Shopping centres and exhibition halls want a self-driving reception and guide robot with a screen. A visitor asks the way by touch or speech, and the robot leads them there through the crowd. People who walk behind it must be able to read it as well as those whom it meets. It carries nothing and hands nothing over.

It works indoors on hard, dry floors among children, glass walls, queue belts and the edges of stairs. Centre staff charge it and stop it. Two fitters service it on site. After a fault, staff must be able to roll it aside without power.

| Need | Target or limit |
|---|---|
| Yearly volume | 100 |
| Price to the centre | about €10,000 |
| Room | turns on the spot in an 800 mm aisle |
| Height | 1.3 to 1.7 m |
| Mass | 70 kg at most |
| Speed | 1 m/s |
| Floor | ramps of 1 in 12, the usual access limit; cover strips 6 mm high |
| Stopping | within 0.5 m from full speed; holds on the ramp without power |
| Emergency stop | to ISO 13850 |
| Push by a visitor | 100 N at 1.2 m height without falling |
| Supply | 24 V on board, 135 W mean draw, 7.5 h a charge |
| Recharge | 8 h at most, from the centre's 7 A charger |
| Floor dock, existing | two sprung pads 124 mm apart, which meet the robot 37 mm above the floor |
| Touch picture | 17 inch or more, its middle 1.0 to 1.35 m up |
| Picture for followers | 13 inch or more |

# The design

## What the aisle, the ramp and the crowd ask

Turning on the spot in 800 mm calls for a round plan. A 650 mm base leaves 75 mm a side. I estimate 55 kg, and also carry 61 kg in case cables and fixings add up. The heavy case sizes the drive, the light one the stability.

- Ramp: 61 kg on 1 in 12 pulls back with 50 N. Accelerating at 0.5 m/s² adds 31 N, so the drive must push 81 N.
- Energy: 135 W × 7.5 h = 1,013 Wh. A 24 V, 50 Ah pack holds 1,200 Wh and gives that on about 85 % of its charge. At 7 A it refills in about 6 h.

## Turning on the spot without tipping

| Choice | Option | Result |
|---|---|---|
| Drive | two wheels on the centreline, four castors | chosen: sweeps only its own 650 mm |
| | two wheels 200 mm ahead of centre | sweeps 2 × (325 + 200) = 1,050 mm |
| | four omnidirectional wheels | four motors and drivers for two, so dearer |
| Castors | in a cross | chosen: the front one touches 205 mm ahead |
| | in a square, same radius | touch 138 mm ahead; the brakes would lift the rear ones |
| Body | aluminium column, thin shells | chosen: shells carry little |
| | self-supporting shells | thick, and large moulds for 100 a year |

The brakes settle the castors. They pull 2 × 5 N m / 0.085 m = 118 N, which at a centre of mass about 420 mm up makes 49 N m. The drive wheels take 272 N of the weight, so at 55 kg the castors keep 268 N. In the cross that resists with 268 × 0.205 = 55 N m; in the square, with 37 N m. The cross's margin is gone if the touch screen draws the centre of mass 10 mm forward; the wider stance below must restore it. At 61 kg the castors carry about 330 N.

The cross is weak across its diagonals, where the tipping line lies only 145 mm out. Four acetal skids, 10 mm above the floor, catch a lean at 4 to 5° and move that line to 196 mm.

## Keeping the drive wheels on the floor

Where the ramp begins, the front and rear castors hold the middle up to 10 mm clear. Fixed drive wheels would spin there. Each wheel therefore slides on two 12 mm posts, 8 mm up and 12 mm down. Two 3.4 N/mm springs press with 46 N each. At 10 mm of drop they still leave about 68 N on each wheel.

The side castors hang free at that moment. The springs alone resist roll with 2 × 6,800 N/m × 0.14² = 267 N m/rad, against about 250 by which the weight tips at 61 kg. That is hardly a margin. A 6.5 mm anti-roll bar between the carriers raises it to about 550.

## A motor inside each wheel

Between battery and tyre there are 72 mm, too few for a geared motor in line. An outer-rotor motor inside the 170 mm tyre needs no reducer.

| Per wheel | Needed | Available |
|---|---|---|
| Torque | 81 N × 0.085 / 2 = 3.4 N m | 5 rated, 10 peak |
| Grip at friction 0.5 | 3.4 N m | 136 × 0.5 × 0.085 = 5.8 N m; at the ramp's foot 2.9, against 2.4 for half the slope |
| Speed for 1 m/s | 112 rpm | 112 rpm |
| Holding on the ramp | 2.1 N m | 5 N m brake |

At full rise, with the other wheel level, springs and bar make a wheel press with 136 + 54 + 29 = 219 N, and it may slide sideways with 110 N. That bends the hollow 16 mm axle to about 65 MPa at its flat, and loads the worst ball bush with about 350 N of its 410 N. The track is 280 mm because the side castors' swing reaches in to 165 mm, and the tyres end at 162.

The brakes grip when current fails. A pull knob releases both by cables, so staff can roll a dead robot away.

## Faces, screens and eyes

The 19.5 inch touch screen leans back 14° on the leading side, its middle at 1,190 mm. Followers read a 15.6 inch display. Both hang on two 30 × 30 profiles, which two gussets brace up to 521 mm.

A laser scanner looks all round through a slit above the base. The two main cable risers stand in line with two of the slit's posts, as seen from the scanner, so each pair makes one blind spot. Ten ultrasonic sensors look for glass, seats and belts; thin belts are to be tried. Four microphones and two loudspeakers serve speech, still to be tested in a noisy hall. Three sensors at each end see the floor 510 mm ahead of the leading castor, further than the robot needs to stop on the level.

## Materials and processes at 100 a year

| Pieces | Material | Process, and what it asks |
|---|---|---|
| Base plate | mild steel, 4 mm | laser; strong and heavy where weight helps |
| Deck, skirt floor, crossbars, other upper plates | aluminium 5052 | laser, threads tapped in 4 mm |
| Castor bridges, gussets, brackets | mild steel | laser and brake; inside radius equals thickness |
| Tub, chassis top, skirt, torso | ABS, 3 mm | vacuum formed; walls lean, openings routed |
| Head halves, speaker baffles | ABS | injection moulded, 1° draft |
| Band, door, service well, stop well | PA12 | printed, no tool |
| Drums, covers, wheel carriers | aluminium 6061 | turned or milled |
| Axles, guide posts | steel C45 | turned, seats ground |
| Faces, fascia | acrylic | laser |

The price decides the shells. Forming needs one-sided tools. Only the head and baffles, full of bosses, get moulds, and each mould makes both halves or both sides.

I buy the motor kits, brakes, bearings, castors, battery, drivers, computers, displays and sensors.

## Leads that move, and a stop that cuts

Motor leads leave through the hollow axle and loop inboard for the wheel's travel. Apart from one brake's lead, power and signal leads rise through separate grommets to the column. A 30 A breaker isolates the pack.

A single stop button would be out of reach from the other side, so each flank has one, with a 40 mm red head in a yellow well. Each has two opening contacts, in series with the other's. Either button cuts the contactor, the drivers' enable inputs and the current that holds the brakes open, while the computers stay on. The dock contacts lie flush under the tub, and diodes keep them dead.

## Building and servicing

Castors, wheel units and anti-roll bar go on the base plate; the deck closes them in. Then come column and boards, skirt, second display, head, torso shells and touch screen. Battery and tub go on last, from below.

A 190 mm door opens on breaker, fuses and boards. For work below, two 25 mm bars pass through the slit and rest on trestles. Two fitters would lift 28 kg each, or 34 with ballast, above the usual 25 kg guide, so a lifting device must be added. Eight screws free the tub, and four drop the battery on its tray.

## Check against the brief

| Target | Verdict |
|---|---|
| 100 a year | the processes suit it: five forming tools, two moulds; assembly hours are to be worked out |
| Price | not costed, which must be done before release; formed shells, shared moulds and two motors serve it |
| Aisle, height | met as drawn: 650 mm round, 1,500 mm high; the aisle is open again: a 740 mm base leaves 30 mm a side, which the bumper must share |
| Mass | met by estimate as drawn: 55 kg; ballast to be trimmed on the scales to 68 kg |
| Speed | met on the level: 1 m/s; open down ramps, where the brakes ask for 0.8 m/s |
| Ramp, strip | on the ramp travel and torque suffice as drawn, and torque at 68 kg too, with 3.8 N m of 5; the wider base needs more than the 12 mm of travel downward; to be tested. The strip isn't shown: a castor mounts 6 mm at a push of 0.65 of its load, and both side castors meet it at once; beyond the tyres' 136 N of grip, larger castors are needed |
| Stopping | at 68 kg on the level 0.29 m, and 0.1 m for delays; to be tested. Missed from full speed down the ramp at 68 kg: 118 − 55 N leave 0.93 m/s², so 0.64 m with delays. At 0.8 m/s it is 0.64 / 1.86 + 0.08 = 0.42 m, but that limit and a map of the ramps don't exist yet, and the buyer must be asked; otherwise brakes and wheel springs must grow |
| Holding | met: 5 N m against 2.4 at 68 kg |
| Emergency stop | not shown: a risk assessment must set the stop circuit's performance level, and buttons, relays, contactor and brakes be checked against it |
| 100 N push | missed: 540 N × (196 − 37) mm / 1,200 mm = about 72 N at best across a diagonal; at 5° of lean the centre of mass has moved 37 mm |
| 24 V, 135 W, 7.5 h | met with a new pack, by calculation, as drawn; below 1,013 Wh the pack must be replaced. Ballast raises the drive's 25 W to about 31, which misses 135 W, so the electronics must save 6 W; to be measured |
| Recharge | met with the main switch off: about 6 h. Missed with the electronics on: they take over 4 of the 7 A, so more than 14 h; they must sleep on charge |
| Dock | met: contacts 124 mm apart, 37 mm up |
| Pictures | met: 19.5 inch at 1,190 mm; 15.6 inch |

The missed push comes from a narrow base under a tall body, and stays open. Ballast low in the base must bring the finished robot to 68 kg, or 667 N, and castors and skids must stand further out. At 5° of lean, 100 N then takes a tipping line 100 × 1,200 / 667 + 37 = 217 mm out all round, and 136 × 150 / 667 = 31 mm more because the near drive wheel, some 150 mm inside that line, still pushes up with as much as 136 N. For 250 mm the castors move out by 45 mm and the base grows to about 740 mm, so room in the aisle, wheel travel at the ramp and the floor sensors' view past the rim have to be worked out again. There is no bumper yet either, so a knock is sensed only by gyro and motor current; and the hub motors aren't sealed against water, so wet floors are out. A contact bumper round the base must open the stop circuit; the brakes still need 0.29 m from 1 m/s, so the speed near people has to be worked out with it.

The model below doesn't yet show the ballast, the wider stance or the bumper. The robot mustn't go among visitors before it has all three.

design.py (build123d, millimetres) builds the pieces and their assembly, and ends with product, the parts list, where each made piece names the folder of its shop programs. Its other words: bodies: what moves as one, the first standing still; joins: how the copies of a body hold; joints: a tree, each at 0 in the pose drawn; stops: copies that meet at the end of a range; loops: pins that close a linkage; couples: gears, screws, belts and cables; rolls: how it runs on the floor; springs: their two ends; cables: drawn only; order: each copy with the way it comes from, and how far; show: about six seconds of the product at work; along: threaded on before the wire is fixed; yearly: how many are made in a year; spec: the ratings, loads, sizes and flows of such a product; drives: what moves each axis. Part 1 of 5:

FILE: design.py
"""Two-faced guide robot for shopping centres, 1500 high on a round base of 650.

Side A, with the large tilted screen, faces -y; side B, with the fascia and the second display, faces +y.
"""

import functools
import math

from build123d import *


# ---- Sheet and shells
WALL = 3  # formed ABS shells
THIN, DRAFT = 2.5, 1  # moulded and printed walls, and the moulds' draft
ROOT_R, BACK_R = THIN / 2, 2  # a moulding's inside corners, and the hidden corners behind them
BREAK = 0.3  # cut edges that a hand meets
PLATE, SHEET = 4, 2  # frame plates and bent brackets
CLEAR = {3: 3.4, 4: 4.5, 5: 5.5, 6: 6.6, 8: 9}
TAP_DRILL = {3: 2.5, 4: 3.3, 5: 4.2, 6: 5, 8: 6.8}
PILOT, BOSS_D = 2.3, 6  # for 2.9 tapping screws in ABS
INSERT_D, INSERT_L = 5, 8  # M4 heat-set inserts
CLINCH = {5: (6.4, 8.7, 2), 6: (8.7, 11, 4)}  # self-clinching nuts: hole, across, high
WASHERS, WASHER_T = {4: 12, 5: 15}, 1  # ISO 7093
SIDES = (1, -1)
CROSS = (0, 90, 180, 270)

# ---- Tub, chassis top and slit
BASE_R = 325
TUB_Z, TUB_TOP, TUB_KNEE, TUB_FLOOR_R, TUB_CORNER = 37, 175, (324, 135), 310, 12
PAD_H, PAD_TOP, PAD_FOOT = 6, 22, 40  # dimples that hide the tub's screws
TUB_LEAN = (BASE_R - TUB_KNEE[0]) / (TUB_TOP - TUB_KNEE[1])
PADS = [(250 * math.cos(math.radians(a + b)), 250 * math.sin(math.radians(a + b))) for a in CROSS for b in (30, 60)]
LID_R, LID_EDGE, LID_CROWN = 324, 189, 198
LID_GAP = 2  # over the tub's rim; the two formed shells and the frame between them stray by 1.8 at worst
CORE_R, CORE_WALL, CORE_SEAM = 212, 3, 0.2  # the seam in degrees
LID_OPENING, LID_SCREW_R = 190, 199
HEM_Z = 227

# ---- Castors
CASTOR_D, CASTOR_W, CASTOR_OUT = 75, 36, 249
CASTOR_TRAIL, CASTOR_H, CASTOR_T, CASTOR_RACE = 22, 100, 2.5, 50
CASTOR_PLATE, CASTOR_BOLTS, CASTOR_ROOM = (80, 72), (62, 56), 128
CASTOR_R = CASTOR_OUT - CASTOR_TRAIL
BRIDGE_W, BRIDGE_SPAN, BRIDGE_LENGTH, BRIDGE_BOLTS = 80, 132, 196, (176, 52)
# Anti-tip skids between the castors touch at a lean of 5 degrees, and move the tipping line out from 145 to 196
SKID_D, SKID_Z, SKID_CHAMFER, SKID_THREAD = 20, 10, 3, 14
SKIDS = [(x * 140, y * CASTOR_OUT) for x in SIDES for y in SIDES]

# ---- Chassis frame
BASE_Z = TUB_Z + PAD_H + WALL
BASE_TOP = BASE_Z + PLATE
BASE_PLATE_R = 300
DECK_Z, DECK_R = 181, 210
DECK_TOP = DECK_Z + PLATE
FLOOR_TOP, FLOOR_R = HEM_Z + PLATE, 320
POST_X, POST_Y, POST_D, POST_THREAD = 108, 140, 16, 20
POSTS = [(x * POST_X, y * POST_Y) for x in SIDES for y in SIDES]
RISER_X, RISER_Y = 65, 84  # cables rise in the laser shadow of two posts
GROMMET, LEAD_GROMMET, GROMMET_LIP = (35, 28, 42), (16, 12, 21), 2.2  # hole, bore and rim
PACK_RISER = (32, 163)  # straight over the pack's plus socket; its two leads stand one behind the other in the laser's plane
# Lifting points under the skirt floor: two bars 25 x 25 x 1000, pushed through the slit along x, take the robot by its frame and leave tub and pack free to drop
LIFT_PAD, LIFT_PAD_T, LIFT_PADS_APART = (50, 24, 4), 3, (300, 480)

# ---- Two sprung hub motors inboard of the castors; sizes along the axle run outward from the tyre's middle
TRACK, TYRE_D, TYRE_W = 280, 170, 44
AXLE_Z = TYRE_D / 2
WHEEL_WELL = (103, 167, 87)  # opening under each wheel: from x, to x, half length
WHEEL_DRAW = 26  # the base plate's opening is so much longer: a hub motor slides out of its carrier and drops through
BRAKE_WELL = (84, 38)  # the opening's notch under each brake: from x, half length
KEY_WELL = (70, 14)  # its slot under each axle's set screw, for the key: from x, width
DRUM_D, DRUM_IN, DRUM_OUT, DRUM_FLANGE, DRUM_FLANGE_T = 140, -24, 21, 146, 2
MAGNET_D, MAGNET_BORE, MAGNET_IN, MAGNET_OUT, MAGNET_POLES = 124, 111, -19, 6, 30
STATOR_D, STATOR_SLOTS, STATOR_W, STATOR_YOKE, STATOR_TURNS = 110, 27, 24, (60, 72), 2.5
BEARING_BORE, BEARING_D, BEARING_W, BEARING_LIP = 17, 35, 10, 31  # 6003
OUTER_BEARING, INNER_BEARING, END_FLOAT = 9, -34, 0.1
COVER_T, COVER_SPIGOT, COVER_BOSS, COVER_END, COVER_PCD, COVER_SCREWS, COVER_THREAD = 5, 2, 44, -41, 132, 6, 8
COVER_FLATS, COVER_FLATS_L = 38, 5  # on the boss's end; they turn the brake's disc
AXLE_END, AXLE_SHOULDER, AXLE_D, AXLE_FLAT, AXLE_BORE = -72, -54, 16, 7, 8
# The flat is closed at both ends, and a circlip DIN 471 16 x 1 behind the carrier keeps the axle in, should the set screw come loose
AXLE_TAIL, AXLE_LAND, CIRCLIP_GROOVE, CIRCLIP_SLOT = AXLE_END - 3, 2, 15.2, 1.1
MANDREL_THREAD = 10  # M6 in the axle's tip, for the mandrel that guides the drum's magnets over the stator
COLLAR_D, COLLAR_END, STATOR_SEAT = 22, -9, 20
LEAD_SLOT, LEAD_SLOT_Z, LINER_T = (13, 7), -16.5, 0.8  # the motor's leads turn into the hollow axle here
KEY_W, KEY_L, KEY_DEPTH = 6, 14, 3.5  # DIN 6885 A 6 x 6 x 14
# Each spring-applied brake holds 5 N m; a 5 degree ramp asks 2.2 N m of it
BRAKE_D, BRAKE_L, BRAKE_BOLTS, BRAKE_THREAD, BRAKE_DISC, BRAKE_DISC_T, BRAKE_PLATE = 80, 20, 56, 8, 61, 3.5, 2.5
# Its hand release: a lever on a cam ring lifts the armature, and a Bowden cable pulls the lever toward +y; the cable's sheath stops on an ear of the brake
RELEASE_ARM, RELEASE_W, RELEASE_REST, RELEASE_SWING, RELEASE_EAR, BOWDEN_D = 66, 8, 19, 14.5, (65, 58), 4
ENCODER_D, ENCODER_BORE, ENCODER_W, ENCODER_STEP = 120, 104, 2, 1.5
READER, READER_BOLTS, READER_GAP, READER_THREAD = (36, 24, 10), 14, 0.5, 7
BUSH_D, BUSH_L, BUSH_PITCH, BUSH_LIP = 21, 30, 36, 2  # two linear ball bushes 12 x 21 x 30 on each post, under a lip that seats the spring
CARRIER_T, CARRIER_H, CARRIER_LOW, CARRIER_WEB, GUIDE_Y = 34, BUSH_PITCH + BUSH_L + BUSH_LIP, -17, AXLE_SHOULDER - AXLE_END, 55
CARRIER_X, CARRIER_TOP, WEB_X = TRACK / 2 + AXLE_END + CARRIER_T / 2, CARRIER_LOW + CARRIER_H, (CARRIER_WEB - CARRIER_T) / 2
SET_SCREW_L = 10
GUIDES = [(s * CARRIER_X, s * y * GUIDE_Y) for s in SIDES for y in SIDES]
GUIDE_D, GUIDE_PASSAGE, GUIDE_TOP_D, GUIDE_THREAD = 12, 13, 19, 12
RISE, DROOP = 8, 12  # for a 7 step, and for the foot of a 5 degree ramp, where both wheels drop by 10 to 11
SPRING_Z = AXLE_Z + CARRIER_TOP
# 3.4 N/mm, 46 N each as fitted: with its own weight a wheel presses down by 136 N, and at a friction of 0.5 the two grip with more than the rated 118 N.
SPRING_D, SPRING_WIRE, SPRING_COILS, SPRING_FREE = 24, 2, 4.5, 58.5
BUMP_D, BUMP_T = 28, AXLE_Z + CARRIER_LOW - DROOP - BASE_TOP
# An anti-roll bar couples the carriers by 3.6 N a mm of difference. With the springs that makes 550 N m/rad against the 250 by which the weight tips,
# so the robot stays upright where a ramp or step lifts its side castors off the floor.
ROLL_D, ROLL_Y, ROLL_PLAY, ROLL_WELD = 6.5, -157, 0.3, 3
ROLL_BLOCK, ROLL_BOLTS = (16, 32, 8), 20  # two like halves make each of its bearings
ROLL_Z = BASE_TOP + ROLL_BLOCK[2]
LEVER_X, LEVER_W, LEVER_T, LEVER_SLOT, LEVER_FORK = 59, 14, 4, 6.2, (5, 9)  # the fork's slot runs so far back from its pin, and on past it
PIN_D, PIN_L, PIN_OUT, PIN_Z = 6, 24, 11, 25  # a dowel over each axle
PIN_BORE = PIN_D - 0.02  # reamed under size, so that it grips the ISO 2338 m6 dowel
LEVER_L, LEVER_TILT = math.hypot(ROLL_Y, AXLE_Z + PIN_Z - ROLL_Z), math.degrees(math.atan2(AXLE_Z + PIN_Z - ROLL_Z, -ROLL_Y))
ROLL_L, ROLL_TWIST = 2 * (LEVER_X + LEVER_T + ROLL_WELD), 6.7  # with one wheel at each end of its travel

# ---- Electrics in the base
BATTERY, BATTERY_PLUG, BATTERY_PLAY = (92, 268, 128), 8, 2
TRAY, TRAY_T, TRAY_BOLTS = (144, 288, 8), 3, (122, 256)  # under the base plate; the pack drops out on it
STRAP_Y, STRAP_W, STRAP_LENGTH, STRAP_BOLTS = 90, 25, 132, 116
PAD, PAD_SQUEEZED = (80, 22, 3), 2  # foam under each strap
BAY_R, BAY_OUTER = 226, 275  # drivers, contactor and charge guard stand in the bays between the castors
DRIVER, DRIVER_BOLTS, DRIVER_PORTS = (100, 60, 38), 88, {"minus": -33, "plus": -26, "link": -18, "motor": -3, "encoder": 13, "bus": 28}
CONTACTOR_BOLTS, CONTACTOR_H, FUSE_BOLTS, FUSE_H, STUD_X, FOOT_T = 54, 62, 66, 26, 12, 3
GUARD_PORTS = {"signal": -20, "socket": -10, "dock plus": 0, "dock minus": 10, "pack": 20}
# Three floor-edge sensors at each end look out and down through the slit, and stop the robot when they lose the floor. They meet it at radius 790:
# 510 or more ahead of the leading castor, and 330 to each side, outside the side castors. A stop from 1 m/s takes 255 and 100 for delays.
EDGE_SENSOR_R, EDGE_SENSOR_ANGLES, EDGE_SENSOR_DIP, EDGE_SENSOR_RISE = 272, (-25, 0, 25), 25, 10
EDGE_SENSOR_BOLTS, EDGE_SENSOR_H, EDGE_MOUNT, EDGE_MOUNT_BOLTS, EDGE_CHEEK = 34, 16, (64, 24), 54, (10, 17)
EDGE_SIGHT, EDGE_SIGHT_Y = (16, 26, 3), 25  # each one's window in the skirt floor
CONTACTS = [(s * 62, 165) for s in SIDES]
CONTACT_D, CONTACT_T, CONTACT_L, CONTACT_SHANK, CONTACT_HOLE = 24, 5, 38, 8, 12
INSULATOR_T = BASE_Z - TUB_Z - CONTACT_T
# The first nut draws its washer onto the stud's own shoulder, so the insulators carry no clamping force; the lug lies between that nut and a second, metal to metal
CONTACT_STACK = [("Contact washer", 1.6), ("Stud nut", 5.2), ("Contact lug", 0.8), ("Lug washer", 1.6), ("Spring washer", 1.6), ("Contact nut", 7)]
CONTACT_SEAT = BASE_TOP + INSULATOR_T
LIDAR_D, LIDAR_H, LIDAR_BOLTS, LIDAR_HATCH = 70, 40, 62, 105
SONAR_D, SONAR_HOLE, SONAR_L, SONAR_Z, SONAR_ANGLES = 12, 12.3, 16, 150, range(30, 360, 60)  # flush in the tub, for glass and for what lies under the laser's plane
SONAR_FLANGE = 6  # from its face to the back of its flange

# ---- Skirt: height, half width and half depth; it blends from a round hem to a rounded oblong
SKIRT_TOP, SKIRT_CORNER, SKIRT_EDGE, HEM_DRAFT, HEM_ROUND = 734, 50, 5, 1.5, 10
SKIRT_ROWS = [(247, 324.5, 324.5), (267, 307, 303), (292, 286, 277), (318, 268.5, 254), (369, 242.5, 219), (420, 224.5, 192),
              (471, 211, 172), (522, 202, 157), (573, 196, 146.5), (624, 193, 140.5), (680, 191.5, 137.5), (SKIRT_TOP, 190.5, 136)]
SKIRT_OPENING = (320, 210, 25)
PANEL, PANEL_Z, PANEL_RIM, PANEL_GAP = (180, 112, 32), 603, 4, 0.4
CLOTH_Y, CLOTH_TILT, CLOTH_T = 139, 6.3, 0.5
GRILLE_T, GRILLE_SLOT, GRILLE_PITCH, GRILLE_ROWS = 1.5, (38, 4), (41, 7), 11  # under the cloth
BAFFLE_Y, BAFFLE_LEDGE = 124, 2.5
SPEAKER_BOX, SPEAKER_BOX_Y, SPEAKER_BOX_RIM = (116, 94, 14), 82, 1.6  # walls and a lid close each speaker in at the back
SPEAKER_LID_T, SPEAKER_LEAD_HOLE = 3, 5.5  # the lead is sealed in with silicone
# Two more ultrasonic sensors look out through each panel's cloth, for bench seats, table tops and queue belts: at 600 ahead they cover 280 to 970 of height
PANEL_SONARS_AT, PANEL_SONAR_Y, PANEL_SONAR_SIGHT = [(s * 70, 22) for s in SIDES], 137, 16
SPEAKER_W, SPEAKER_CUT, SPEAKER_BOLTS, SPEAKER_DEEP = 78, 73, 63, 34
STALK_BORE, STALK_FOOT = {4: 8, 5: 10}, 3  # hollow stalks that reach the column
# The stop button's head stands 10 proud of the well's rim, and 5 when it has latched, so that a flat hand strikes it
WELL, WELL_Z, WELL_X, WELL_SCREWS = (124, 84, 16), 630, 165, (-30, 30)
STOP_WELL = (84, 84, 16)  # on the other flank, for the second stop button alone
STOP_AT, SWITCH_AT, SOCKET_AT = (0, 0), (41, -21), (-41, 0)  # a blow on the stop button goes straight into the well's two stalks
RESET_AT, BUTTON_HOLE, BUTTON_TRAVEL = (-41, 26), 12.2, 1.5
RELEASE_AT, RELEASE_STROKE = (40, 16), 15  # pulled with about 40 N and turned to lock, this knob frees both wheels without any power
STOP_HOLE, STOP_RISE, STOP_DEEP, STOP_TRAVEL, SWITCH_CUT, SOCKET_HOLE = 22.3, 39, 47, 5, (28.7, 22), 16.2
DOOR, DOOR_Z, DOOR_GAP, DOOR_LAP = (190, 190, 20), 470, 0.6, 10  # flush service door over the boards and fuses
DOOR_SCREWS = [(x, s * 80, z) for x, z in ((223, 390), (193, 550)) for s in SIDES]  # where the heads bear
DOOR_BOSS, DOOR_CUP, DOOR_REACH, DOOR_FRAME_T = 14, 16, 30, 6
FAN, FAN_T, FAN_BOLTS, FAN_X = 60, 25, 50, 190  # on a collar inside the door, and comes out with it
VENT_SLOTS, VENT_W, VENT_PITCH, INTAKE_X = (28, 44, 52, 52, 44, 28), 5, 9, -230  # in the door, and across from it in the skirt floor

# ---- Column and skirt floor
COLUMN_X, PROFILE, COLUMN_TOP = 75, 30, 1425
SLOT_W, SLOT_LIP, SLOT_ROOM, SLOT_KNEE, SLOT_DEEP = 8.2, 2.1, 16.6, 5, 9  # profile 30, slot 8
COLUMN_SIDE, COLUMN_FACE = COLUMN_X + PROFILE / 2, PROFILE / 2
GUSSET_L, GUSSET_H, GUSSET_FOOT, GUSSET_SCREWS = 310, 290, 34, (40, 155, 270)
GUSSET_WINDOW, GUSSET_WINDOW_AT = (56, 70, 14), (58, 70)
TRIM_T = 1.5  # rubber trim round the two windows that cables pass
WAIST_Z, WAIST, WAIST_RISER = SKIRT_TOP - WALL - PLATE, (356, 262, 46), (45, -38)
WAIST_WINDOW, WAIST_WINDOW_Y = (260, 34, 12), 83
ANGLE_W, ANGLE_H, ANGLE_FOOT, ANGLE_SCREWS, ANGLE_BOLTS = 56, 54, 38, (20, 43), (25, 32)
COMPUTER, COMPUTER_Y, COMPUTER_BOLTS = (130, 110, 46), -125, (148, 80)
POWER_BOARD, POWER_XY, MOTION_BOARD, MOTION_XY = (170, 140), (195, 50), (110, 80), (185, -95)
FUSE_XY, BRANCH_XY = (100, 182), (186, 160)  # the main fuse is a breaker that switches the pack off too; a hand reaches both through the door
BOARD_T, BOARD_EDGE, STANDOFF_D, STANDOFF_L = 1.6, 5, 4.2, 12
PANEL_PITCH, SUPPLY_PITCH = 2.5, 3.96  # JST XH and VH
SUPPLY_WIRE = 2.8  # over the insulation of AWG 16, the thickest wire that a JST VH contact takes
POWER_PROP_X = -16  # two more standoffs back the power board's rows of plugs
BOARD_Z = HEM_Z + STANDOFF_L
POWER_PORTS = {"supply": (66, 61), "interface": (48, 61), "navigation": (30, 61), "display": (8, 61), "screen": (-25, 61), "fan": (-42, 61), "eyes": (-58, 61),
               "control": (-58, -62), "panel": (-30, -62), "brakes": (-3, -62), "contactor": (20, -62)}
MOTION_PORTS = {"control": (-33, 33), "host": (-12, 33), "sonar": (2, 33), "panel sonar": (14, 33), "pack": (25, 33), "charger": (36, 33), "right driver": (-38, -33), "left driver": (-25, -33),
                **{f"edge {k + 1}": (39 - 10 * k, -33) for k in range(6)}}
TIE_Z, WELL_TIE_Z = 800, 550  # screwed cable ties that carry the upright runs

# ---- Band
BAND, BAND_TOP = (371, 266, 45), 772
BAND_FLANGE, BAND_LIP, BAND_BOLTS = 25, 5, (240, 234)

# ---- Large screen
SCREEN, SCREEN_AT, SCREEN_TILT = (456, 352, 30), (-150.5, 1190), 14
RIM_T, RIM_LIP, RIM_H, BACK_T, BEZEL_T, SCREEN_AREA = 8, 3, 30, 10, 3, (392, 304)
LCD, LCD_BOLTS = (412, 326), (396, 260)
RIM_GAP, RIM_THREAD, RIM_SCREWS = 0.4, 8, [(s * (SCREEN[0] - RIM_T) / 2, v) for s in SIDES for v in (-125, -20, 20, 125)]
MOUNT_PITCH, MOUNT_V, MOUNT_H, MOUNT_SINK, MOUNT_LEAD, MOUNT_SCREWS = 100, 15, 136, 4, 25, (1140, 1225)  # four M5 into clinch nuts
SHIM = (130, 130, 1)  # keeps the flat back clear of the formed chest
MOUNT_SPACER_D, MOUNT_SPACER_L = 10, BACK_T - MOUNT_SINK + SHIM[2] + WALL  # spacers carry the screws' clamping force past the plastic
SCREEN_PLANE = Plane((0, *SCREEN_AT), (1, 0, 0), (0, -math.cos(math.radians(SCREEN_TILT)), math.sin(math.radians(SCREEN_TILT))))
CHEST_PLANE = SCREEN_PLANE.offset(-RIM_H - BACK_T - SHIM[2])


def chest(z):
    """How far the face that carries the large screen stands from the seam."""
    return -CHEST_PLANE.origin.Y - (z - CHEST_PLANE.origin.Z) * math.tan(math.radians(SCREEN_TILT))


# ---- Torso; a flank's corners are depth from the seam, height and radius
TORSO_W, TORSO_Z, SHOULDER_Z, SHOULDER_R, TORSO_EDGE = 372, BAND_TOP + 0.3, 1291, 35, 5
SEAM = 0.3  # between the two shells
TORSO_DRAFT = 1  # the flanks lean in from the seam
WAIST_A, WAIST_B, BACK_Y, LEDGE_Z, BROW_Z, FASCIA_TILT = 71, 74, 127, 787, 1148, 19
FLANKS = {"A": [(150, LEDGE_Z - 2, 0), (WAIST_A, LEDGE_Z + 1, 30), (WAIST_A, 1071, 45), (chest(1099), 1099, 7), (chest(1320), 1320, 0)],
          "B": [(150, LEDGE_Z - 2, 0), (WAIST_B, LEDGE_Z + 1, 25), (WAIST_B, 884, 42), (BACK_Y, 910, 7), (BACK_Y, BROW_Z, 8),
                (BACK_Y - (1320 - BROW_Z) * math.tan(math.radians(FASCIA_TILT)), 1320, 0)]}
NECK, NECK_TOP, NECK_BLEND = (229, 67), 1361.5, 12
CAP_X, CAP_Z, CAP_HOLE, CAP_D, CAP_H, NECK_CAP_Z, NECK_CAP_HOLE, NECK_CAP_D = 136, 917, 13, 16.5, 1.6, 1335, 16, 20
DISPLAY, DISPLAY_Z = (348, 202, 3), 1026
DISPLAY_CASE, DISPLAY_VESA, DISPLAY_BRACKET_H, DISPLAY_SCREWS = (351, 216, 12), 75, 104, (-30, 30)  # VESA 75
DISPLAY_BACK = BACK_Y - WALL - 0.5 - DISPLAY_CASE[2]
LEG_END = 12  # the legs of both display brackets reach this far past the column's slots
FASCIA, FASCIA_Z, FASCIA_R, FASCIA_T, SLOT = (351, 123), 1219, 26, 2, (252, 29)
FASCIA_PLANE = Plane((0, BACK_Y - (FASCIA_Z - BROW_Z) * math.tan(math.radians(FASCIA_TILT)), FASCIA_Z), (-1, 0, 0),
                     (0, math.cos(math.radians(FASCIA_TILT)), math.sin(math.radians(FASCIA_TILT))))
LAMP, LAMP_X, LAP = (52, 17), 31, 0.2
SIGHT, DEPTH_CAMERA, DEPTH_CAMERA_BOLTS = (240, 20), (232, 24, 26), 150
CARD, CARD_X, CARD_Z, CARD_T = (70, 37), -121, 833, 3
BAR_L, BAR_H, BLOCK_X, BLOCK_ZS, BLOCK_DEPTH = 352, 30, 167, (885, 1190), 26  # crossbars and the blocks that hold shell B
BAR_SCREWS, BLOCK_HOLE = (900, 1062), CLEAR[5]  # the wide holes take up 0.75 each way in the places of the bonded blocks
TABLET, TABLET_Z, TABLET_BOLTS = (104, 110, 24), 990, (92, 124)  # interface computer

# ---- Head: width and height at each depth from the seam
HEAD_Z, HEAD_ROWS, HEAD_EDGE = 1435, [(0, 372, 130), (24, 370, 128), (47.5, 366, 124)], 2.5
HEAD_Y = HEAD_ROWS[-1][0]
SPIGOT, SPIGOT_L, SPIGOT_LEAN = WALL + 1, 6, 5  # the head's spigot in the neck; its end leans, for the mould's halves shut on each other there
COLLAR_ROWS = [(NECK_TOP - 2 * SPIGOT_L, -SPIGOT), (NECK_TOP + 0.1, -SPIGOT), (NECK_TOP + 0.4, 0), (1368, 1), (1374, 6)]  # height and flare of the neck under the head
FACE, FACE_T = (356, 116), 6
EYE_X, EYE_D, EYE_H, EYE_SLOPE, PUPIL_D, EYE_LIP, EYE_EDGE = 118, 100, 22, 16, 80, 2, 1
LENS_D, LENS_T, LENS_PLAY, EYE_PCD, EYE_THREAD = 84, 3, 0.6, 92, 8
EYE_BOARD_D, EYE_BOARD_BOLTS, EYE_BOARD_RISE, EYE_PLUGS = 76, 64, 2, 8
HEAD_SCREW_Z, HEAD_TIE = 1400, (55, 44)
CAMERA_BOLTS, CAMERA_Y, CAMERA_WINDOW, MIC_BOLTS, MIC_POST, MIC_PORTS, MIC_HOLE = 42, 26, 32, 56, 50, (40, 24), 3
PINHOLE, PINHOLE_SINK = 4, 14
MIC_BOOT, MIC_GASKET, MIC_GASKET_T, MIC_GASKET_HOLE = 15.5, (52, 36, 4), 4, 4  # foam, squeezed by a third, seals each microphone to its port


# ======== Features that many pieces share
UP, DOWN = (Align.CENTER, Align.CENTER, Align.MIN), (Align.CENTER, Align.CENTER, Align.MAX)
CUT = Mode.SUBTRACT


def grid(x, y):
    return [(i * x / 2, j * y / 2) for i in SIDES for j in SIDES]


def pair(x):
    return [(x / 2, 0), (-x / 2, 0)]


def ring(diameter, count, start=0):
    return [(diameter / 2 * math.cos(a), diameter / 2 * math.sin(a)) for a in (math.radians(start + 360 * k / count) for k in range(count))]


def placed(places, points):
    """Where points of a unit's own plan lie, for each place of that unit."""
    return [tuple((at * Pos(*p)).position)[:2] for at in places for p in points]


def shrunk(size, by):
    return size[0] - 2 * by, size[1] - 2 * by, size[2] - by


def facing_y(y):
    """A plane at that depth which looks toward +y, with its own y upright."""
    return Plane((0, y, 0), (-1, 0, 0), (0, 1, 0))


def rod(d, z0, z1, mode=Mode.ADD):
    with Locations((0, 0, z0)):
        Cylinder(d / 2, z1 - z0, align=UP, mode=mode)


def slab(w, d, z0, z1, mode=Mode.ADD):
    with Locations((0, 0, z0)):
        Box(w, d, z1 - z0, align=UP, mode=mode)


def circles(d, points):
    with Locations(*points):
        Circle(d / 2, mode=CUT)


def tapped(d, depth):
    """A blind thread down from the present locations, with its drilled run-out."""
    run = depth + 0.6 * d
    rod(d, -depth, 0, CUT)
    rod(TAP_DRILL[d], -run, 0, CUT)
    with Locations((0, 0, -run)):
        Cone(0, TAP_DRILL[d] / 2, 0.3 * TAP_DRILL[d], align=DOWN, mode=CUT)


def turned(*profile):
    """Revolves a half section of (diameter, z) corners."""
    with BuildSketch(Plane.XZ) as half:
        Polygon(*[(d / 2, z) for d, z in profile], align=None)
    revolve(half.sketch, Axis.Z)


def folded(corners, t=SHEET):
    """The section of sheet of thickness t, bent at the corners of its middle line with an inside radius of t."""
    with BuildSketch() as section:
        with BuildLine():
            FilletPolyline(*corners, radius=1.5 * t)
            offset(amount=t / 2, kind=Kind.INTERSECTION, side=Side.BOTH)
        make_face()
        for end, near in ((corners[0], corners[1]), (corners[-1], corners[-2])):
            with Locations(Location(end, math.degrees(math.atan2(end[1] - near[1], end[0] - near[0])))):
                Rectangle(2 * t, 2 * t, align=(Align.MIN, Align.CENTER), mode=CUT)
    return Plane.XZ * section.sketch


def creases(solid):
    owners = {}
    for face in solid.faces():
        for edge in face.edges():
            owners.setdefault(edge, []).append(face)
    return [e for e, f in owners.items() if len(f) == 2 and f[0].normal_at(e @ 0.5).dot(f[1].normal_at(e @ 0.5)) < 0.99]


def roots(solid, z):
    """The sharp edges along which walls and bosses hang from the floor at z."""
    hanging = [e for face in solid.faces() if face.center().Z < z - 1 for e in face.edges()]
    return [e for e in creases(solid) if abs(e.center().Z - z) < 0.5 and e in hanging]


def peg(d, tip, root, mode=Mode.ADD):
    """A drafted boss or core pin along z, d across at its tip."""
    wide = d + 2 * abs(root - tip) * math.tan(math.radians(DRAFT))
    with Locations((0, 0, min(tip, root))):
        Cone(*[v / 2 for v in ((d, wide) if tip < root else (wide, d))], abs(root - tip), align=UP, mode=mode)


def stalk(top, foot, screw=5):
    """A hollow stalk along z, with a screw at its foot."""
    peg(STALK_BORE[screw] + 2 * THIN, foot, top - 1)
    peg(STALK_BORE[screw], foot + STALK_FOOT, top, CUT)
    rod(CLEAR[screw], foot, top, CUT)


# ======== Places of the units that the plates are drilled for
WHEELS = [Rot(0, 0, a) * Pos(TRACK / 2, 0, AXLE_Z) * Plane.YZ.location for a in (0, 180)]
AXLES = [at * Rot(0, 0, 180) for at in WHEELS]  # flat, key and lead slot face down
CARRIERS = [Rot(0, 0, a) * Pos(CARRIER_X, 0, AXLE_Z) for a in (0, 180)]
CASTORS = [Rot(0, 0, a) * Pos(CASTOR_R, 0, CASTOR_H) for a in CROSS]
BRIDGES = [Rot(0, 0, a - 90) * Pos(0, CASTOR_R, BASE_TOP) for a in CROSS]
BAYS = [Rot(0, 0, a - 45) * Pos(0, BAY_R, BASE_TOP) for a in CROSS[:3]]
DRIVERS, CONTACTOR = BAYS[:2], BAYS[2]
GUARD = BAYS[0] * Pos(0, BAY_OUTER - BAY_R)
EDGE_MOUNTS = [Rot(0, 0, a + b) * Pos(0, EDGE_SENSOR_R, FLOOR_TOP) for a in (0, 180) for b in EDGE_SENSOR_ANGLES]
EDGE_AIM = Pos(0, 0, EDGE_SENSOR_RISE) * Rot(90 - EDGE_SENSOR_DIP, 0, 0)
SONARS = [Rot(0, 0, a) * Pos(BASE_R - TUB_LEAN * (TUB_TOP - SONAR_Z), 0, SONAR_Z) * Rot(0, math.degrees(math.atan(TUB_LEAN)), 0) * Plane.YZ.location for a in SONAR_ANGLES]
ROLL_AT = Pos(0, ROLL_Y, ROLL_Z)
ROLL_BLOCKS = [ROLL_AT * Pos(s * (LEVER_X - ROLL_PLAY - ROLL_BLOCK[0] / 2), 0) for s in SIDES]
ROLL_HOLES = [(0, s * ROLL_BOLTS / 2) for s in SIDES]
STRAPS = [Pos(0, s * STRAP_Y, BASE_Z) for s in SIDES]
RISERS = [(s * RISER_X, RISER_Y) for s in SIDES]
WAIST_RISERS = [(s * WAIST_RISER[0], WAIST_RISER[1]) for s in SIDES]
POWER_AT, MOTION_AT = (Pos(*xy, BOARD_Z) * Rot(0, 0, 90) for xy in (POWER_XY, MOTION_XY))
FUSE, BRANCH = (Pos(*xy, FLOOR_TOP) for xy in (FUSE_XY, BRANCH_XY))
DOOR_SEATS = [Pos(*p) * Plane.YZ.location for p in DOOR_SCREWS]
FAN_AT = Pos(FAN_X, 0, DOOR_Z) * Plane.YZ.location * Rot(180, 0, 0)


def board_holes(size):
    return grid(size[0] - 2 * BOARD_EDGE, size[1] - 2 * BOARD_EDGE)


BRIDGE_NUTS, CASTOR_NUTS = placed(BRIDGES, grid(*BRIDGE_BOLTS)), grid(*CASTOR_BOLTS[::-1])
POWER_HOLES, MOTION_HOLES = board_holes(POWER_BOARD) + [(POWER_PROP_X, s * (POWER_BOARD[1] / 2 - BOARD_EDGE)) for s in SIDES], board_holes(MOTION_BOARD)
STANDOFFS = placed([POWER_AT], POWER_HOLES) + placed([MOTION_AT], MOTION_HOLES)
# Tapped holes of each plate, by thread
BASE_THREADS = {4: placed(DRIVERS, pair(DRIVER_BOLTS)) + placed([CONTACTOR], pair(CONTACTOR_BOLTS)) + placed([GUARD], pair(FUSE_BOLTS)) + placed(ROLL_BLOCKS, ROLL_HOLES) + PADS, 5: grid(*TRAY_BOLTS)}
TRAY_THREADS = {4: placed(STRAPS, pair(STRAP_BOLTS))}
DECK_THREADS = {3: grid(LIDAR_BOLTS, LIDAR_BOLTS), 4: ring(2 * LID_SCREW_R, 6)}
FLOOR_THREADS = {3: placed(EDGE_MOUNTS, pair(EDGE_MOUNT_BOLTS)), 4: placed([Pos(0, COMPUTER_Y)], grid(*COMPUTER_BOLTS)) + placed([FUSE, BRANCH], pair(FUSE_BOLTS))}
WAIST_THREADS = {4: grid(*BAND_BOLTS) + grid(2 * (COLUMN_SIDE + ANGLE_BOLTS[0]), ANGLE_BOLTS[1])}
BAR_THREADS = {3: placed([Pos(0, TABLET_Z)], grid(*TABLET_BOLTS)), 4: [(s * CAP_X, CAP_Z) for s in SIDES]}
TOP_THREADS = {3: pair(MIC_BOLTS)}


def threaded(threads):
    for d, points in threads.items():
        circles(d, points)


def open_edges(face):
    """A plate's outline and openings, without the holes that screws and grommets fill."""
    return [face.outer_wire(), *[w for w in face.inner_wires() if len(w.edges()) > 1 or w.length > math.pi * GROMMET[2]]]


def break_edges(plate):
    chamfer([e for face in plate.faces().filter_by(Plane.XY) for wire in open_edges(face) for e in wire.edges()], BREAK)


def vents():
    with BuildSketch() as slots:
        for k, length in enumerate(VENT_SLOTS):
            with Locations((0, VENT_PITCH * (k - (len(VENT_SLOTS) - 1) / 2))):
                SlotOverall(length, VENT_W)
    return slots.sketch


# ======== Chassis shells
@functools.cache
def tub_body(wall=0, past=0):
    with BuildPart() as body:
        with BuildSketch(Plane.XZ) as half:
            with BuildLine():
                flank = Line((BASE_R + 30 * TUB_LEAN, TUB_TOP + 30), TUB_KNEE)
                TangentArc(TUB_KNEE, (TUB_FLOOR_R, TUB_Z), tangent=flank % 1)
                Polyline((TUB_FLOOR_R, TUB_Z), (-20, TUB_Z), (-20, TUB_TOP + 30), flank @ 0)
            make_face()
            fillet(half.vertices().sort_by_distance((TUB_FLOOR_R, TUB_Z))[0], TUB_CORNER)
            if wall:
                offset(amount=-wall, kind=Kind.INTERSECTION)
            Rectangle(2 * BASE_R, TUB_TOP + past, align=Align.MIN, mode=Mode.INTERSECT)
        revolve(axis=Axis.Z)
        grow = wall * math.tan(math.atan2(2 * PAD_H, PAD_FOOT - PAD_TOP) / 2)
        with Locations(*[(x, y, TUB_Z + wall) for x, y in PADS]):
            Cone(PAD_FOOT / 2 + grow, PAD_TOP / 2 + grow, PAD_H, align=UP, mode=CUT)
    return body.part


def wheel_openings(longer=0):
    """Where the drive wheels and the swinging castors pass the base plate and the tub's floor."""
    near, far, half = WHEEL_WELL
    with BuildSketch() as openings:
        with PolarLocations(CASTOR_R, 4):
            Circle(CASTOR_ROOM / 2)
        with PolarLocations((near + far + longer) / 2, 2):
            RectangleRounded(far + longer - near, 2 * half, 10)
        with PolarLocations((BRAKE_WELL[0] + far) / 2, 2):
            RectangleRounded(far - BRAKE_WELL[0], 2 * BRAKE_WELL[1], 6)
        with PolarLocations((KEY_WELL[0] + far) / 2, 2):
            SlotOverall(far - KEY_WELL[0], KEY_WELL[1])
    return openings.sketch


def tub_holes():
    """Round holes in the tub's floor, by diameter"""
    return {CLEAR[4]: PADS, CONTACT_D + 2: CONTACTS, SKID_D + 2: SKIDS}


def make_tub():
    with BuildPart() as tub:
        add(tub_body())
        add(tub_body(WALL, 10), mode=CUT)
        with BuildSketch():
            add(wheel_openings())
            for d, points in tub_holes().items():
                with Locations(*points):
                    Circle(d / 2)
        extrude(amount=BASE_TOP, mode=CUT)
        with Locations(*SONARS):
            Cylinder(SONAR_HOLE / 2, 4 * WALL, mode=CUT)
    return tub.part


@functools.cache
def lid_body(wall=0, past=0):
    """The crowned chassis top; the laser window stands in the dish at its middle."""
    dish, low = DECK_TOP + WALL, TUB_TOP - 20
    with BuildPart() as body:
        with BuildSketch(Plane.XZ) as half:
            corners = [(LID_R - 0.4, LID_EDGE), (CORE_R + 4, LID_CROWN)]
            Polygon((-20, low), (LID_R + 0.6, low), *corners, (CORE_R + 1, dish), (-20, dish), align=None)
            fillet([half.vertices().sort_by_distance(c)[0] for c in corners], 2 * WALL)
            if wall:
                offset(amount=-wall)
            with Locations((0, TUB_TOP + LID_GAP - past)):
                Rectangle(2 * BASE_R, 100, align=Align.MIN, mode=Mode.INTERSECT)
        revolve(axis=Axis.Z)
    return body.part


def make_chassis_top():
    with BuildPart() as lid:
        add(lid_body())
        add(lid_body(WALL, 10), mode=CUT)
        Hole(LID_OPENING, HEM_Z)
        with Locations(*DECK_THREADS[4]):
            Hole(CLEAR[4] / 2, HEM_Z)
    return lid.part


WINDOW_H = HEM_Z - DECK_TOP - WALL - 0.2


def make_laser_window():
    """A smoked strip, rolled hot, through which the laser scans all round."""
    with BuildPart() as window:
        with BuildSketch(Plane.XZ):
            with Locations((CORE_R - CORE_WALL, 0)):
                Rectangle(CORE_WALL, WINDOW_H, align=Align.MIN)
        revolve(axis=Axis.Z, revolution_arc=360 - CORE_SEAM)
    return window.part


# ======== Chassis frame
def make_base_plate():
    with BuildPart() as plate:
        with BuildSketch() as plan:
            Circle(BASE_PLATE_R)
            add(wheel_openings(WHEEL_DRAW), mode=CUT)
            with PolarLocations(BASE_PLATE_R, 4):
                Rectangle(2 * (BASE_PLATE_R - CASTOR_R), CASTOR_ROOM, mode=CUT)
            fillet([v for v in plan.vertices() if math.hypot(v.X, v.Y) > BASE_PLATE_R - 1], 5)
            circles(CLEAR[8], POSTS)
            with Locations((0, BATTERY_PLUG / 2)):
                RectangleRounded(BATTERY[0] + 2 * BATTERY_PLAY, BATTERY[1] + BATTERY_PLUG + 2 * BATTERY_PLAY, 5, mode=CUT)
            with Locations((0, STRAP_Y), (0, -STRAP_Y)):
                RectangleRounded(STRAP_LENGTH + 2 * BATTERY_PLAY, STRAP_W + 2 * BATTERY_PLAY, 3, mode=CUT)
            circles(CLEAR[6], GUIDES + SKIDS)
            circles(CLINCH[6][0], BRIDGE_NUTS)
            circles(CONTACT_HOLE + 0.2, CONTACTS)
            threaded(BASE_THREADS)
        extrude(amount=PLATE)
        break_edges(plate)
    return plate.part


def hat(span, height, length, t):
    x = (span + t) / 2
    return [(-length / 2, t / 2), (-x, t / 2), (-x, height + t / 2), (x, height + t / 2), (x, t / 2), (length / 2, t / 2)]


BRIDGE_H, STRAP_H = CASTOR_H - BASE_TOP, BATTERY[2] - SHEET
BRIDGE_LINE, STRAP_LINE = hat(BRIDGE_SPAN, BRIDGE_H, BRIDGE_LENGTH, PLATE), hat(BATTERY[0] + 1, STRAP_H, STRAP_LENGTH, SHEET)


def make_castor_bridge():
    with BuildPart() as bridge:
        extrude(folded(BRIDGE_LINE, PLATE), BRIDGE_W / 2, both=True)
        with Locations(*grid(*BRIDGE_BOLTS)):
            Hole(CLEAR[6] / 2)
        with Locations(*CASTOR_NUTS):
            Hole(CLINCH[6][0] / 2)
    return bridge.part


def make_battery_tray():
    with BuildPart() as tray:
        with BuildSketch():
            RectangleRounded(*TRAY)
            circles(CLEAR[5], grid(*TRAY_BOLTS))
            threaded(TRAY_THREADS)
        extrude(amount=TRAY_T)
    return tray.part


def make_battery_strap():
    with BuildPart() as strap:
        extrude(folded(STRAP_LINE), STRAP_W / 2, both=True)
        with Locations(*pair(STRAP_BOLTS)):
            Hole(CLEAR[4] / 2)
    return strap.part


def make_battery_pad():
    with BuildPart() as pad:
        slab(*PAD[:2], 0, PAD[2])
    return pad.part


POST_L, SPACER_L, GUIDE_STEP, EDGE = DECK_Z - BASE_TOP, HEM_Z - DECK_TOP, SPRING_Z + RISE - BASE_TOP, 0.5
SKID_L = BASE_Z - SKID_Z


def tapped_ends(d, depth, length):
    with Locations(Pos(0, 0, length), Rot(180, 0, 0)):
        tapped(d, depth)


def make_deck_post():
    with BuildPart() as post:
        rod(POST_D, 0, POST_L)
        chamfer(post.edges().filter_by(GeomType.CIRCLE), EDGE)
        tapped_ends(8, POST_THREAD, POST_L)
    return post.part


def make_slit_post():
    with BuildPart() as post:
        rod(POST_D, 0, SPACER_L)
        chamfer(post.edges().filter_by(GeomType.CIRCLE), EDGE)
        Hole(CLEAR[8] / 2)
    return post.part


def make_skid():
    with BuildPart() as skid:
        rod(SKID_D, 0, SKID_L)
        chamfer(skid.edges().sort_by(Axis.Z)[0], SKID_CHAMFER)
        with Locations((0, 0, SKID_L)):
            tapped(6, SKID_THREAD)
    return skid.part


# The slim end is hardened and ground (h6) for the ball bushes; the step stops the wheel's upward travel and guides the spring.
# The posts' screws are tightened with the carrier on them, which sets them parallel.
GUIDE_FIT = GUIDE_D - 0.01
GUIDE_PROFILE = [(GUIDE_FIT - 2 * EDGE, 0), (GUIDE_FIT, EDGE), (GUIDE_FIT, GUIDE_STEP), (GUIDE_TOP_D, GUIDE_STEP),
                 (GUIDE_TOP_D, POST_L - EDGE), (GUIDE_TOP_D - 2 * EDGE, POST_L)]


def make_guide_post():
    with BuildPart() as post:
        turned((0, 0), *GUIDE_PROFILE, (0, POST_L))
        tapped_ends(6, GUIDE_THREAD, POST_L)
    return post.part


def make_bump_washer():
    with BuildPart() as washer:
        rod(BUMP_D, 0, BUMP_T)
        Hole(GUIDE_D / 2 + 0.1)
    return washer.part


def make_wheel_spring():
    with BuildPart() as spring:
        rod(SPRING_D, 0, DECK_Z - SPRING_Z)
        Hole(SPRING_D / 2 - SPRING_WIRE)
    return spring.part


def make_roll_bar():
    """Bought quenched and tempered; a lever is TIG-welded on each end from outside, with preheat, in a jig that holds both forks in line."""
    with BuildPart() as bar:
        rod(ROLL_D, -ROLL_L / 2, ROLL_L / 2)
    return bar.part


def make_roll_lever():
    back, on = LEVER_FORK
    with BuildPart() as lever:
        with BuildSketch() as plan:
            Circle(LEVER_W / 2)
            Rectangle(LEVER_L + on, LEVER_W, align=(Align.MIN, Align.CENTER))
            with Locations((LEVER_L + on, 0)):
                SlotCenterToCenter(2 * (back + on), LEVER_SLOT, mode=CUT)
            fillet(plan.vertices().group_by(Axis.X)[-1], 1.5)
            Circle(ROLL_D / 2 + 0.05, mode=CUT)
        extrude(amount=LEVER_T)
    return lever.part


def make_roll_bearing():
    w, length, high = ROLL_BLOCK
    with BuildPart() as half:
        case(w, length, 0, high)
        with Locations(Plane.YZ):
            Cylinder((ROLL_D + ROLL_PLAY) / 2, w, mode=CUT)
        with Locations(*ROLL_HOLES):
            Hole(CLEAR[4] / 2)
    return half.part


def make_deck_plate():
    with BuildPart() as plate:
        with BuildSketch():
            Circle(DECK_R)
            circles(CLEAR[8], POSTS)
            circles(CLEAR[6], GUIDES)
            circles(GROMMET[0], RISERS)
            circles(LEAD_GROMMET[0], [PACK_RISER])
            threaded(DECK_THREADS)
        extrude(amount=PLATE)
    return plate.part


CONTACT_STEP = CONTACT_SEAT - TUB_Z
CONTACT_PROFILE = [(CONTACT_D - 2, 0), (CONTACT_D, 1), (CONTACT_D, CONTACT_T), (CONTACT_SHANK, CONTACT_T), (CONTACT_SHANK, CONTACT_STEP), (6, CONTACT_STEP),
                   (6, CONTACT_L - 0.6), (4.8, CONTACT_L)]
INSULATOR_PROFILE = [(CONTACT_D, 0), (CONTACT_D, INSULATOR_T), (CONTACT_HOLE, INSULATOR_T), (CONTACT_HOLE, INSULATOR_T + 1.5), (CONTACT_HOLE - 0.6, INSULATOR_T + 1.8)]
INSULATOR_BORE = CONTACT_SHANK + 0.2


def make_charge_contact():
    """Lies flush under the tub, where the sprung pads of a floor dock meet it."""
    with BuildPart() as contact:
        turned((0, 0), *CONTACT_PROFILE, (0, CONTACT_L))
    return contact.part


def make_contact_insulator():
    with BuildPart() as insulator:
        turned((INSULATOR_BORE, 0), *INSULATOR_PROFILE, (INSULATOR_BORE, INSULATOR_PROFILE[-1][1]))
    return insulator.part


# ======== Hub motor and its carrier
# The bearings' turning outer rings are pressed into drum and cover first; their inner rings then slide onto the axle.
BEARING_SEAT, HOUSING_D, CLAMP_SEAT, STATOR_FIT = BEARING_BORE - 0.01, BEARING_D - 0.02, AXLE_D - 0.02, STATOR_SEAT + 0.03  # g6, N7, h7 and p6
AXLE_TIP, COLLAR_START = OUTER_BEARING + BEARING_W, INNER_BEARING + BEARING_W + END_FLOAT
AXLE_PROFILE = [(CLAMP_SEAT - 2 * EDGE, AXLE_TAIL), (CLAMP_SEAT, AXLE_TAIL + EDGE), (CLAMP_SEAT, AXLE_SHOULDER), (BEARING_SEAT - 0.4, AXLE_SHOULDER),
                (BEARING_SEAT, AXLE_SHOULDER + EDGE), (BEARING_SEAT, COLLAR_START), (COLLAR_D, COLLAR_START), (COLLAR_D, COLLAR_END),
                (STATOR_FIT, COLLAR_END), (STATOR_FIT, OUTER_BEARING - 0.3), (STATOR_FIT - 0.6, OUTER_BEARING),
                (BEARING_SEAT, OUTER_BEARING), (BEARING_SEAT, AXLE_TIP - EDGE), (BEARING_SEAT - 2 * EDGE, AXLE_TIP)]
AXLE_FLAT_ENDS, AXLE_BORE_END = (AXLE_END + AXLE_LAND, AXLE_SHOULDER - AXLE_LAND), LEAD_SLOT_Z + LEAD_SLOT[0] / 2


def make_axle():
    with BuildPart() as axle:
        turned((0, AXLE_BORE_END + 0.3 * AXLE_BORE), (AXLE_BORE, AXLE_BORE_END), (AXLE_BORE, AXLE_TAIL), *AXLE_PROFILE, (0, AXLE_TIP))
        add(sleeve(AXLE_D, CIRCLIP_GROOVE, AXLE_END - CIRCLIP_SLOT, AXLE_END), mode=CUT)
        with Locations((0, 0, AXLE_TIP)):
            tapped(6, MANDREL_THREAD)
        with Locations((0, AXLE_FLAT + 2)):  # the flat takes the motor's reaction
            slab(AXLE_D, 4, *AXLE_FLAT_ENDS, CUT)
        with BuildSketch(facing_y(STATOR_SEAT / 2 - KEY_DEPTH)):
            SlotOverall(KEY_L, KEY_W, rotation=90)
        extrude(amount=KEY_W, mode=CUT)
        with BuildSketch(facing_y(0)):
            with Locations((0, LEAD_SLOT_Z)):
                SlotOverall(*LEAD_SLOT, rotation=90)
        extrude(amount=COLLAR_D, mode=CUT)
    return axle.part


def make_lead_liner():
    """Keeps the motor's lead off the edges of the axle's slot."""
    with BuildPart() as liner:
        with BuildSketch(facing_y(AXLE_BORE / 2)):
            with Locations((0, LEAD_SLOT_Z)):
                SlotOverall(*[v - 0.1 for v in LEAD_SLOT], rotation=90)
                SlotOverall(*[v - 0.1 - 2 * LINER_T for v in LEAD_SLOT], rotation=90, mode=CUT)
        extrude(amount=(COLLAR_D - AXLE_BORE) / 2)
    return liner.part


def make_lead_bush():
    """Where the lead leaves the axle and bends with the suspension."""
    outside, bore = AXLE_BORE - 0.1, AXLE_BORE - 2.4
    with BuildPart() as bush:
        turned((bore, 6), (outside - 0.6, 6), (outside, 5), (outside, 0), (AXLE_BORE + 3, 0), (AXLE_BORE + 3, -1.2), (bore + 1.2, -1.2), (bore, 0))
    return bush.part


DRUM_STEP = DRUM_IN + DRUM_FLANGE_T
DRUM_OUTSIDE = [(DRUM_FLANGE - 2 * EDGE, DRUM_IN), (DRUM_FLANGE, DRUM_IN + EDGE), (DRUM_FLANGE, DRUM_STEP - EDGE), (DRUM_FLANGE - 2 * EDGE, DRUM_STEP),
                (DRUM_D, DRUM_STEP), (DRUM_D, DRUM_OUT - 1), (DRUM_D - 2, DRUM_OUT)]

DRUM_MOUTH = [(BEARING_LIP + 2 * EDGE, DRUM_OUT), (BEARING_LIP, DRUM_OUT - EDGE)]
DRUM_INSIDE = [(MAGNET_D + 2 * EDGE, DRUM_IN), (MAGNET_D, DRUM_IN + EDGE), (MAGNET_D, MAGNET_OUT), (MAGNET_D - 6, MAGNET_OUT), (MAGNET_D - 6, OUTER_BEARING),
               (BEARING_D + 2 * EDGE, OUTER_BEARING), (HOUSING_D, OUTER_BEARING + EDGE), (HOUSING_D, AXLE_TIP), (BEARING_LIP, AXLE_TIP)]


def make_hub_drum():
    with BuildPart() as drum:
        turned(*DRUM_OUTSIDE, *DRUM_MOUTH, *DRUM_INSIDE[::-1])
        with Locations(*[Pos(x, y, DRUM_IN) * Rot(180, 0, 0) for x, y in ring(COVER_PCD, COVER_SCREWS)]):
            tapped(3, COVER_THREAD)
    return drum.part


COVER_FACE, COVER_NOSE = DRUM_IN - COVER_T, DRUM_IN + COVER_SPIGOT
COVER_BACK = [(COVER_BOSS - 2 * EDGE, COVER_END), (COVER_BOSS, COVER_END + EDGE), (COVER_BOSS, COVER_FACE - ENCODER_STEP), (ENCODER_BORE - 0.06, COVER_FACE - ENCODER_STEP),
              (ENCODER_BORE - 0.06, COVER_FACE), (DRUM_D - 2 * EDGE, COVER_FACE), (DRUM_D, COVER_FACE + EDGE)]
COVER_FRONT = [(MAGNET_D - 0.04 - 2 * EDGE, COVER_NOSE), (MAGNET_D - 0.04, COVER_NOSE - EDGE), (MAGNET_D - 0.04, DRUM_IN), (DRUM_D, DRUM_IN)]
COVER_INSIDE = [(BEARING_D + 2 * EDGE, COVER_NOSE), (HOUSING_D, COVER_NOSE - EDGE), (HOUSING_D, INNER_BEARING), (BEARING_LIP, INNER_BEARING), (BEARING_LIP, COVER_END)]


def make_hub_cover():
    with BuildPart() as cover:
        turned(*COVER_BACK, *COVER_FRONT[::-1], *COVER_INSIDE)
        with Locations(*ring(COVER_PCD, COVER_SCREWS)):
            Hole(CLEAR[3] / 2)
        with Locations(*pair(COVER_FLATS + 10)):
            slab(10, COVER_BOSS, COVER_END, COVER_END + COVER_FLATS_L, CUT)
    return cover.part


READER_HOLES, CHANNEL_W = [(0, s * READER_BOLTS / 2) for s in SIDES], BRAKE_D + 1


def carrier_plan():
    with BuildSketch() as plan:
        SlotCenterToCenter(2 * GUIDE_Y, CARRIER_T, rotation=90)
    return plan.sketch


def make_wheel_carrier():
    with BuildPart() as carrier:
        extrude(Plane.XY.offset(CARRIER_LOW) * carrier_plan(), CARRIER_H)
        with Locations((WEB_X + CARRIER_WEB / 2 + CARRIER_T / 2, 0)):  # the brake lies in this channel
            slab(CARRIER_T, CHANNEL_W, CARRIER_LOW, CARRIER_TOP, CUT)
        with Locations(*[Pos(0, y * GUIDE_Y, CARRIER_LOW) * Rot(180, 0, 0) for y in SIDES]):
            CounterSinkHole(BUSH_D / 2, BUSH_D / 2 + EDGE, CARRIER_H - BUSH_LIP, 90)
            Hole(GUIDE_PASSAGE / 2)
        with Locations(Plane.YZ.offset(WEB_X + CARRIER_WEB / 2)):
            CounterSinkHole(AXLE_D / 2, AXLE_D / 2 + 0.1, CARRIER_WEB, 90)
            with Locations(*pair(BRAKE_BOLTS)):
                Hole(CLEAR[4] / 2, CARRIER_WEB)
            with Locations((0, PIN_Z)):
                Hole(PIN_BORE / 2, CARRIER_WEB)
        with Locations((WEB_X, 0)):
            rod(8, CARRIER_LOW, 0, CUT)
            with Locations(*[(x, y, CARRIER_TOP) for x, y in READER_HOLES]):
                tapped(3, READER_THREAD)
    return carrier.part


# ======== Skirt floor and column
def make_skirt_floor():
    with BuildPart() as plate:
        with BuildSketch():
            Circle(FLOOR_R)
            circles(CLEAR[8], POSTS + pair(2 * COLUMN_X))
            circles(GROMMET[0], RISERS)
            circles(LEAD_GROMMET[0], [PACK_RISER])
            Circle(LIDAR_HATCH / 2, mode=CUT)  # the laser scanner comes out here
            circles(STANDOFF_D, STANDOFFS)
            threaded(FLOOR_THREADS)
            with Locations((INTAKE_X, 0)):  # the fan draws its air from the slit
                add(vents(), mode=CUT)
            with Locations(*[Pos(0, 0, -FLOOR_TOP) * at * Pos(0, EDGE_SIGHT_Y) for at in EDGE_MOUNTS]):
                RectangleRounded(*EDGE_SIGHT, mode=CUT)
        extrude(amount=PLATE)
        break_edges(plate)
    return plate.part


def make_lifting_pad():
    with BuildPart() as pad:
        with BuildSketch():
            RectangleRounded(*LIFT_PAD)
        extrude(amount=LIFT_PAD_T)
    return pad.part


def make_edge_sensor_mount():
    """Two sloping cheeks aim the sensor, which looks out between them."""
    with BuildPart() as mount:
        with Locations(*pair(EDGE_SENSOR_BOLTS)):
            slab(EDGE_CHEEK[0], EDGE_MOUNT[1], 0, EDGE_CHEEK[1])
        split(bisect_by=Plane(EDGE_AIM), keep=Keep.BOTTOM)
        slab(*EDGE_MOUNT, 0, FOOT_T)
        with Locations((0, EDGE_MOUNT[1] / 2)):
            slab(EDGE_SENSOR_BOLTS - EDGE_CHEEK[0], EDGE_MOUNT[1], 0, FOOT_T, CUT)
        with Locations(*pair(EDGE_MOUNT_BOLTS)):
            Hole(CLEAR[3] / 2)
        with Locations(EDGE_AIM), Locations(*pair(EDGE_SENSOR_BOLTS)):
            rod(PILOT, -8, 0, CUT)
    return mount.part


COLUMN_L = COLUMN_TOP - FLOOR_TOP


def profile_section():
    lip, knee, floor = COLUMN_FACE - SLOT_LIP, COLUMN_FACE - SLOT_KNEE, COLUMN_FACE - SLOT_DEEP
    side = [(COLUMN_FACE + 1, SLOT_W / 2), (lip, SLOT_W / 2), (lip, SLOT_ROOM / 2), (knee, SLOT_ROOM / 2), (floor, SLOT_ROOM / 2 - knee + floor)]
    with BuildSketch() as section:
        RectangleRounded(PROFILE, PROFILE, 2)
        with PolarLocations(0, 4):
            Polygon(*side, *[(x, -y) for x, y in side[::-1]], align=None, mode=CUT)
        Circle(TAP_DRILL[8] / 2, mode=CUT)
    return section.sketch


def make_upright():
    with BuildPart() as upright:
        extrude(profile_section(), COLUMN_L)
        rod(8, 0, POST_THREAD, CUT)
        rod(8, COLUMN_L - POST_THREAD, COLUMN_L, CUT)
    return upright.part


def gusset_web():
    """Seen along x, from the foot's underside."""
    with BuildSketch() as web:
        side = [(GUSSET_L / 2, 0), (GUSSET_L / 2, 20), (PROFILE / 2 + 3, GUSSET_H)]
        Polygon(*side, *[(-x, y) for x, y in side[::-1]], align=None)
        fillet(web.vertices().group_by(Axis.Y)[-1], 8)
        with Locations(*[(s * GUSSET_WINDOW_AT[0], GUSSET_WINDOW_AT[1]) for s in SIDES]):
            RectangleRounded(*GUSSET_WINDOW, mode=CUT)
        circles(CLEAR[5], [(0, z) for z in GUSSET_SCREWS])
    return web.sketch


GUSSET_LINE, ANGLE_LINE = ([(SHEET / 2, height), (SHEET / 2, SHEET / 2), (foot, SHEET / 2)] for height, foot in ((GUSSET_H, GUSSET_FOOT), (ANGLE_H, ANGLE_FOOT)))
GUSSET_HOLES = [(POST_X - COLUMN_SIDE, s * POST_Y) for s in SIDES]


def make_gusset():
    with BuildPart() as gusset:
        extrude(folded(GUSSET_LINE), GUSSET_L / 2, both=True)
        extrude(Plane.YZ * gusset_web(), 2 * GUSSET_FOOT, both=True, mode=Mode.INTERSECT)
        with Locations(*GUSSET_HOLES):
            Hole(CLEAR[8] / 2)
    return gusset.part


ANGLE_HOLES = [(ANGLE_BOLTS[0], s * ANGLE_BOLTS[1] / 2) for s in SIDES]


def make_waist_angle():
    with BuildPart() as angle:
        extrude(folded(ANGLE_LINE), ANGLE_W / 2, both=True)
        with Locations(*ANGLE_HOLES):
            Hole(CLEAR[4] / 2, 2 * SHEET)
        with Locations(*[Plane.YZ.location * Pos(0, z) for z in ANGLE_SCREWS]):
            Hole(CLEAR[5] / 2, 2 * SHEET)
    return angle.part


def make_waist_plate():
    with BuildPart() as plate:
        with BuildSketch():
            RectangleRounded(*WAIST)
            with Locations(*pair(2 * COLUMN_X)):
                RectangleRounded(PROFILE + 0.6, PROFILE + 0.6, 1.5, mode=CUT)
            with Locations((0, WAIST_WINDOW_Y), (0, -WAIST_WINDOW_Y)):  # the torso's warm air mixes with the skirt's here
                RectangleRounded(*WAIST_WINDOW, mode=CUT)
            circles(GROMMET[0], WAIST_RISERS)
            threaded(WAIST_THREADS)
        extrude(amount=PLATE)
    return plate.part


def make_lower_crossbar():
    """Carries the interface computer and the lower ends of both torso shells."""
    low, high, top = BLOCK_ZS[0] - BAR_H / 2, CAP_Z + BAR_H / 2, BAR_SCREWS[1] + BAR_H / 2
    side = [(BAR_L / 2, low), (BAR_L / 2, high), (COLUMN_SIDE - 2, high), (COLUMN_SIDE - 2, top)]
    with BuildPart() as bar:
        with BuildSketch() as plan:
            Polygon(*side, *[(-x, y) for x, y in side[::-1]], align=None)
            fillet(plan.vertices(), 5)
            circles(CLEAR[5], [(s * COLUMN_X, z) for s in SIDES for z in BAR_SCREWS])
            circles(BLOCK_HOLE, [(s * BLOCK_X, BLOCK_ZS[0]) for s in SIDES])
            threaded(BAR_THREADS)
        extrude(amount=PLATE)
    return bar.part
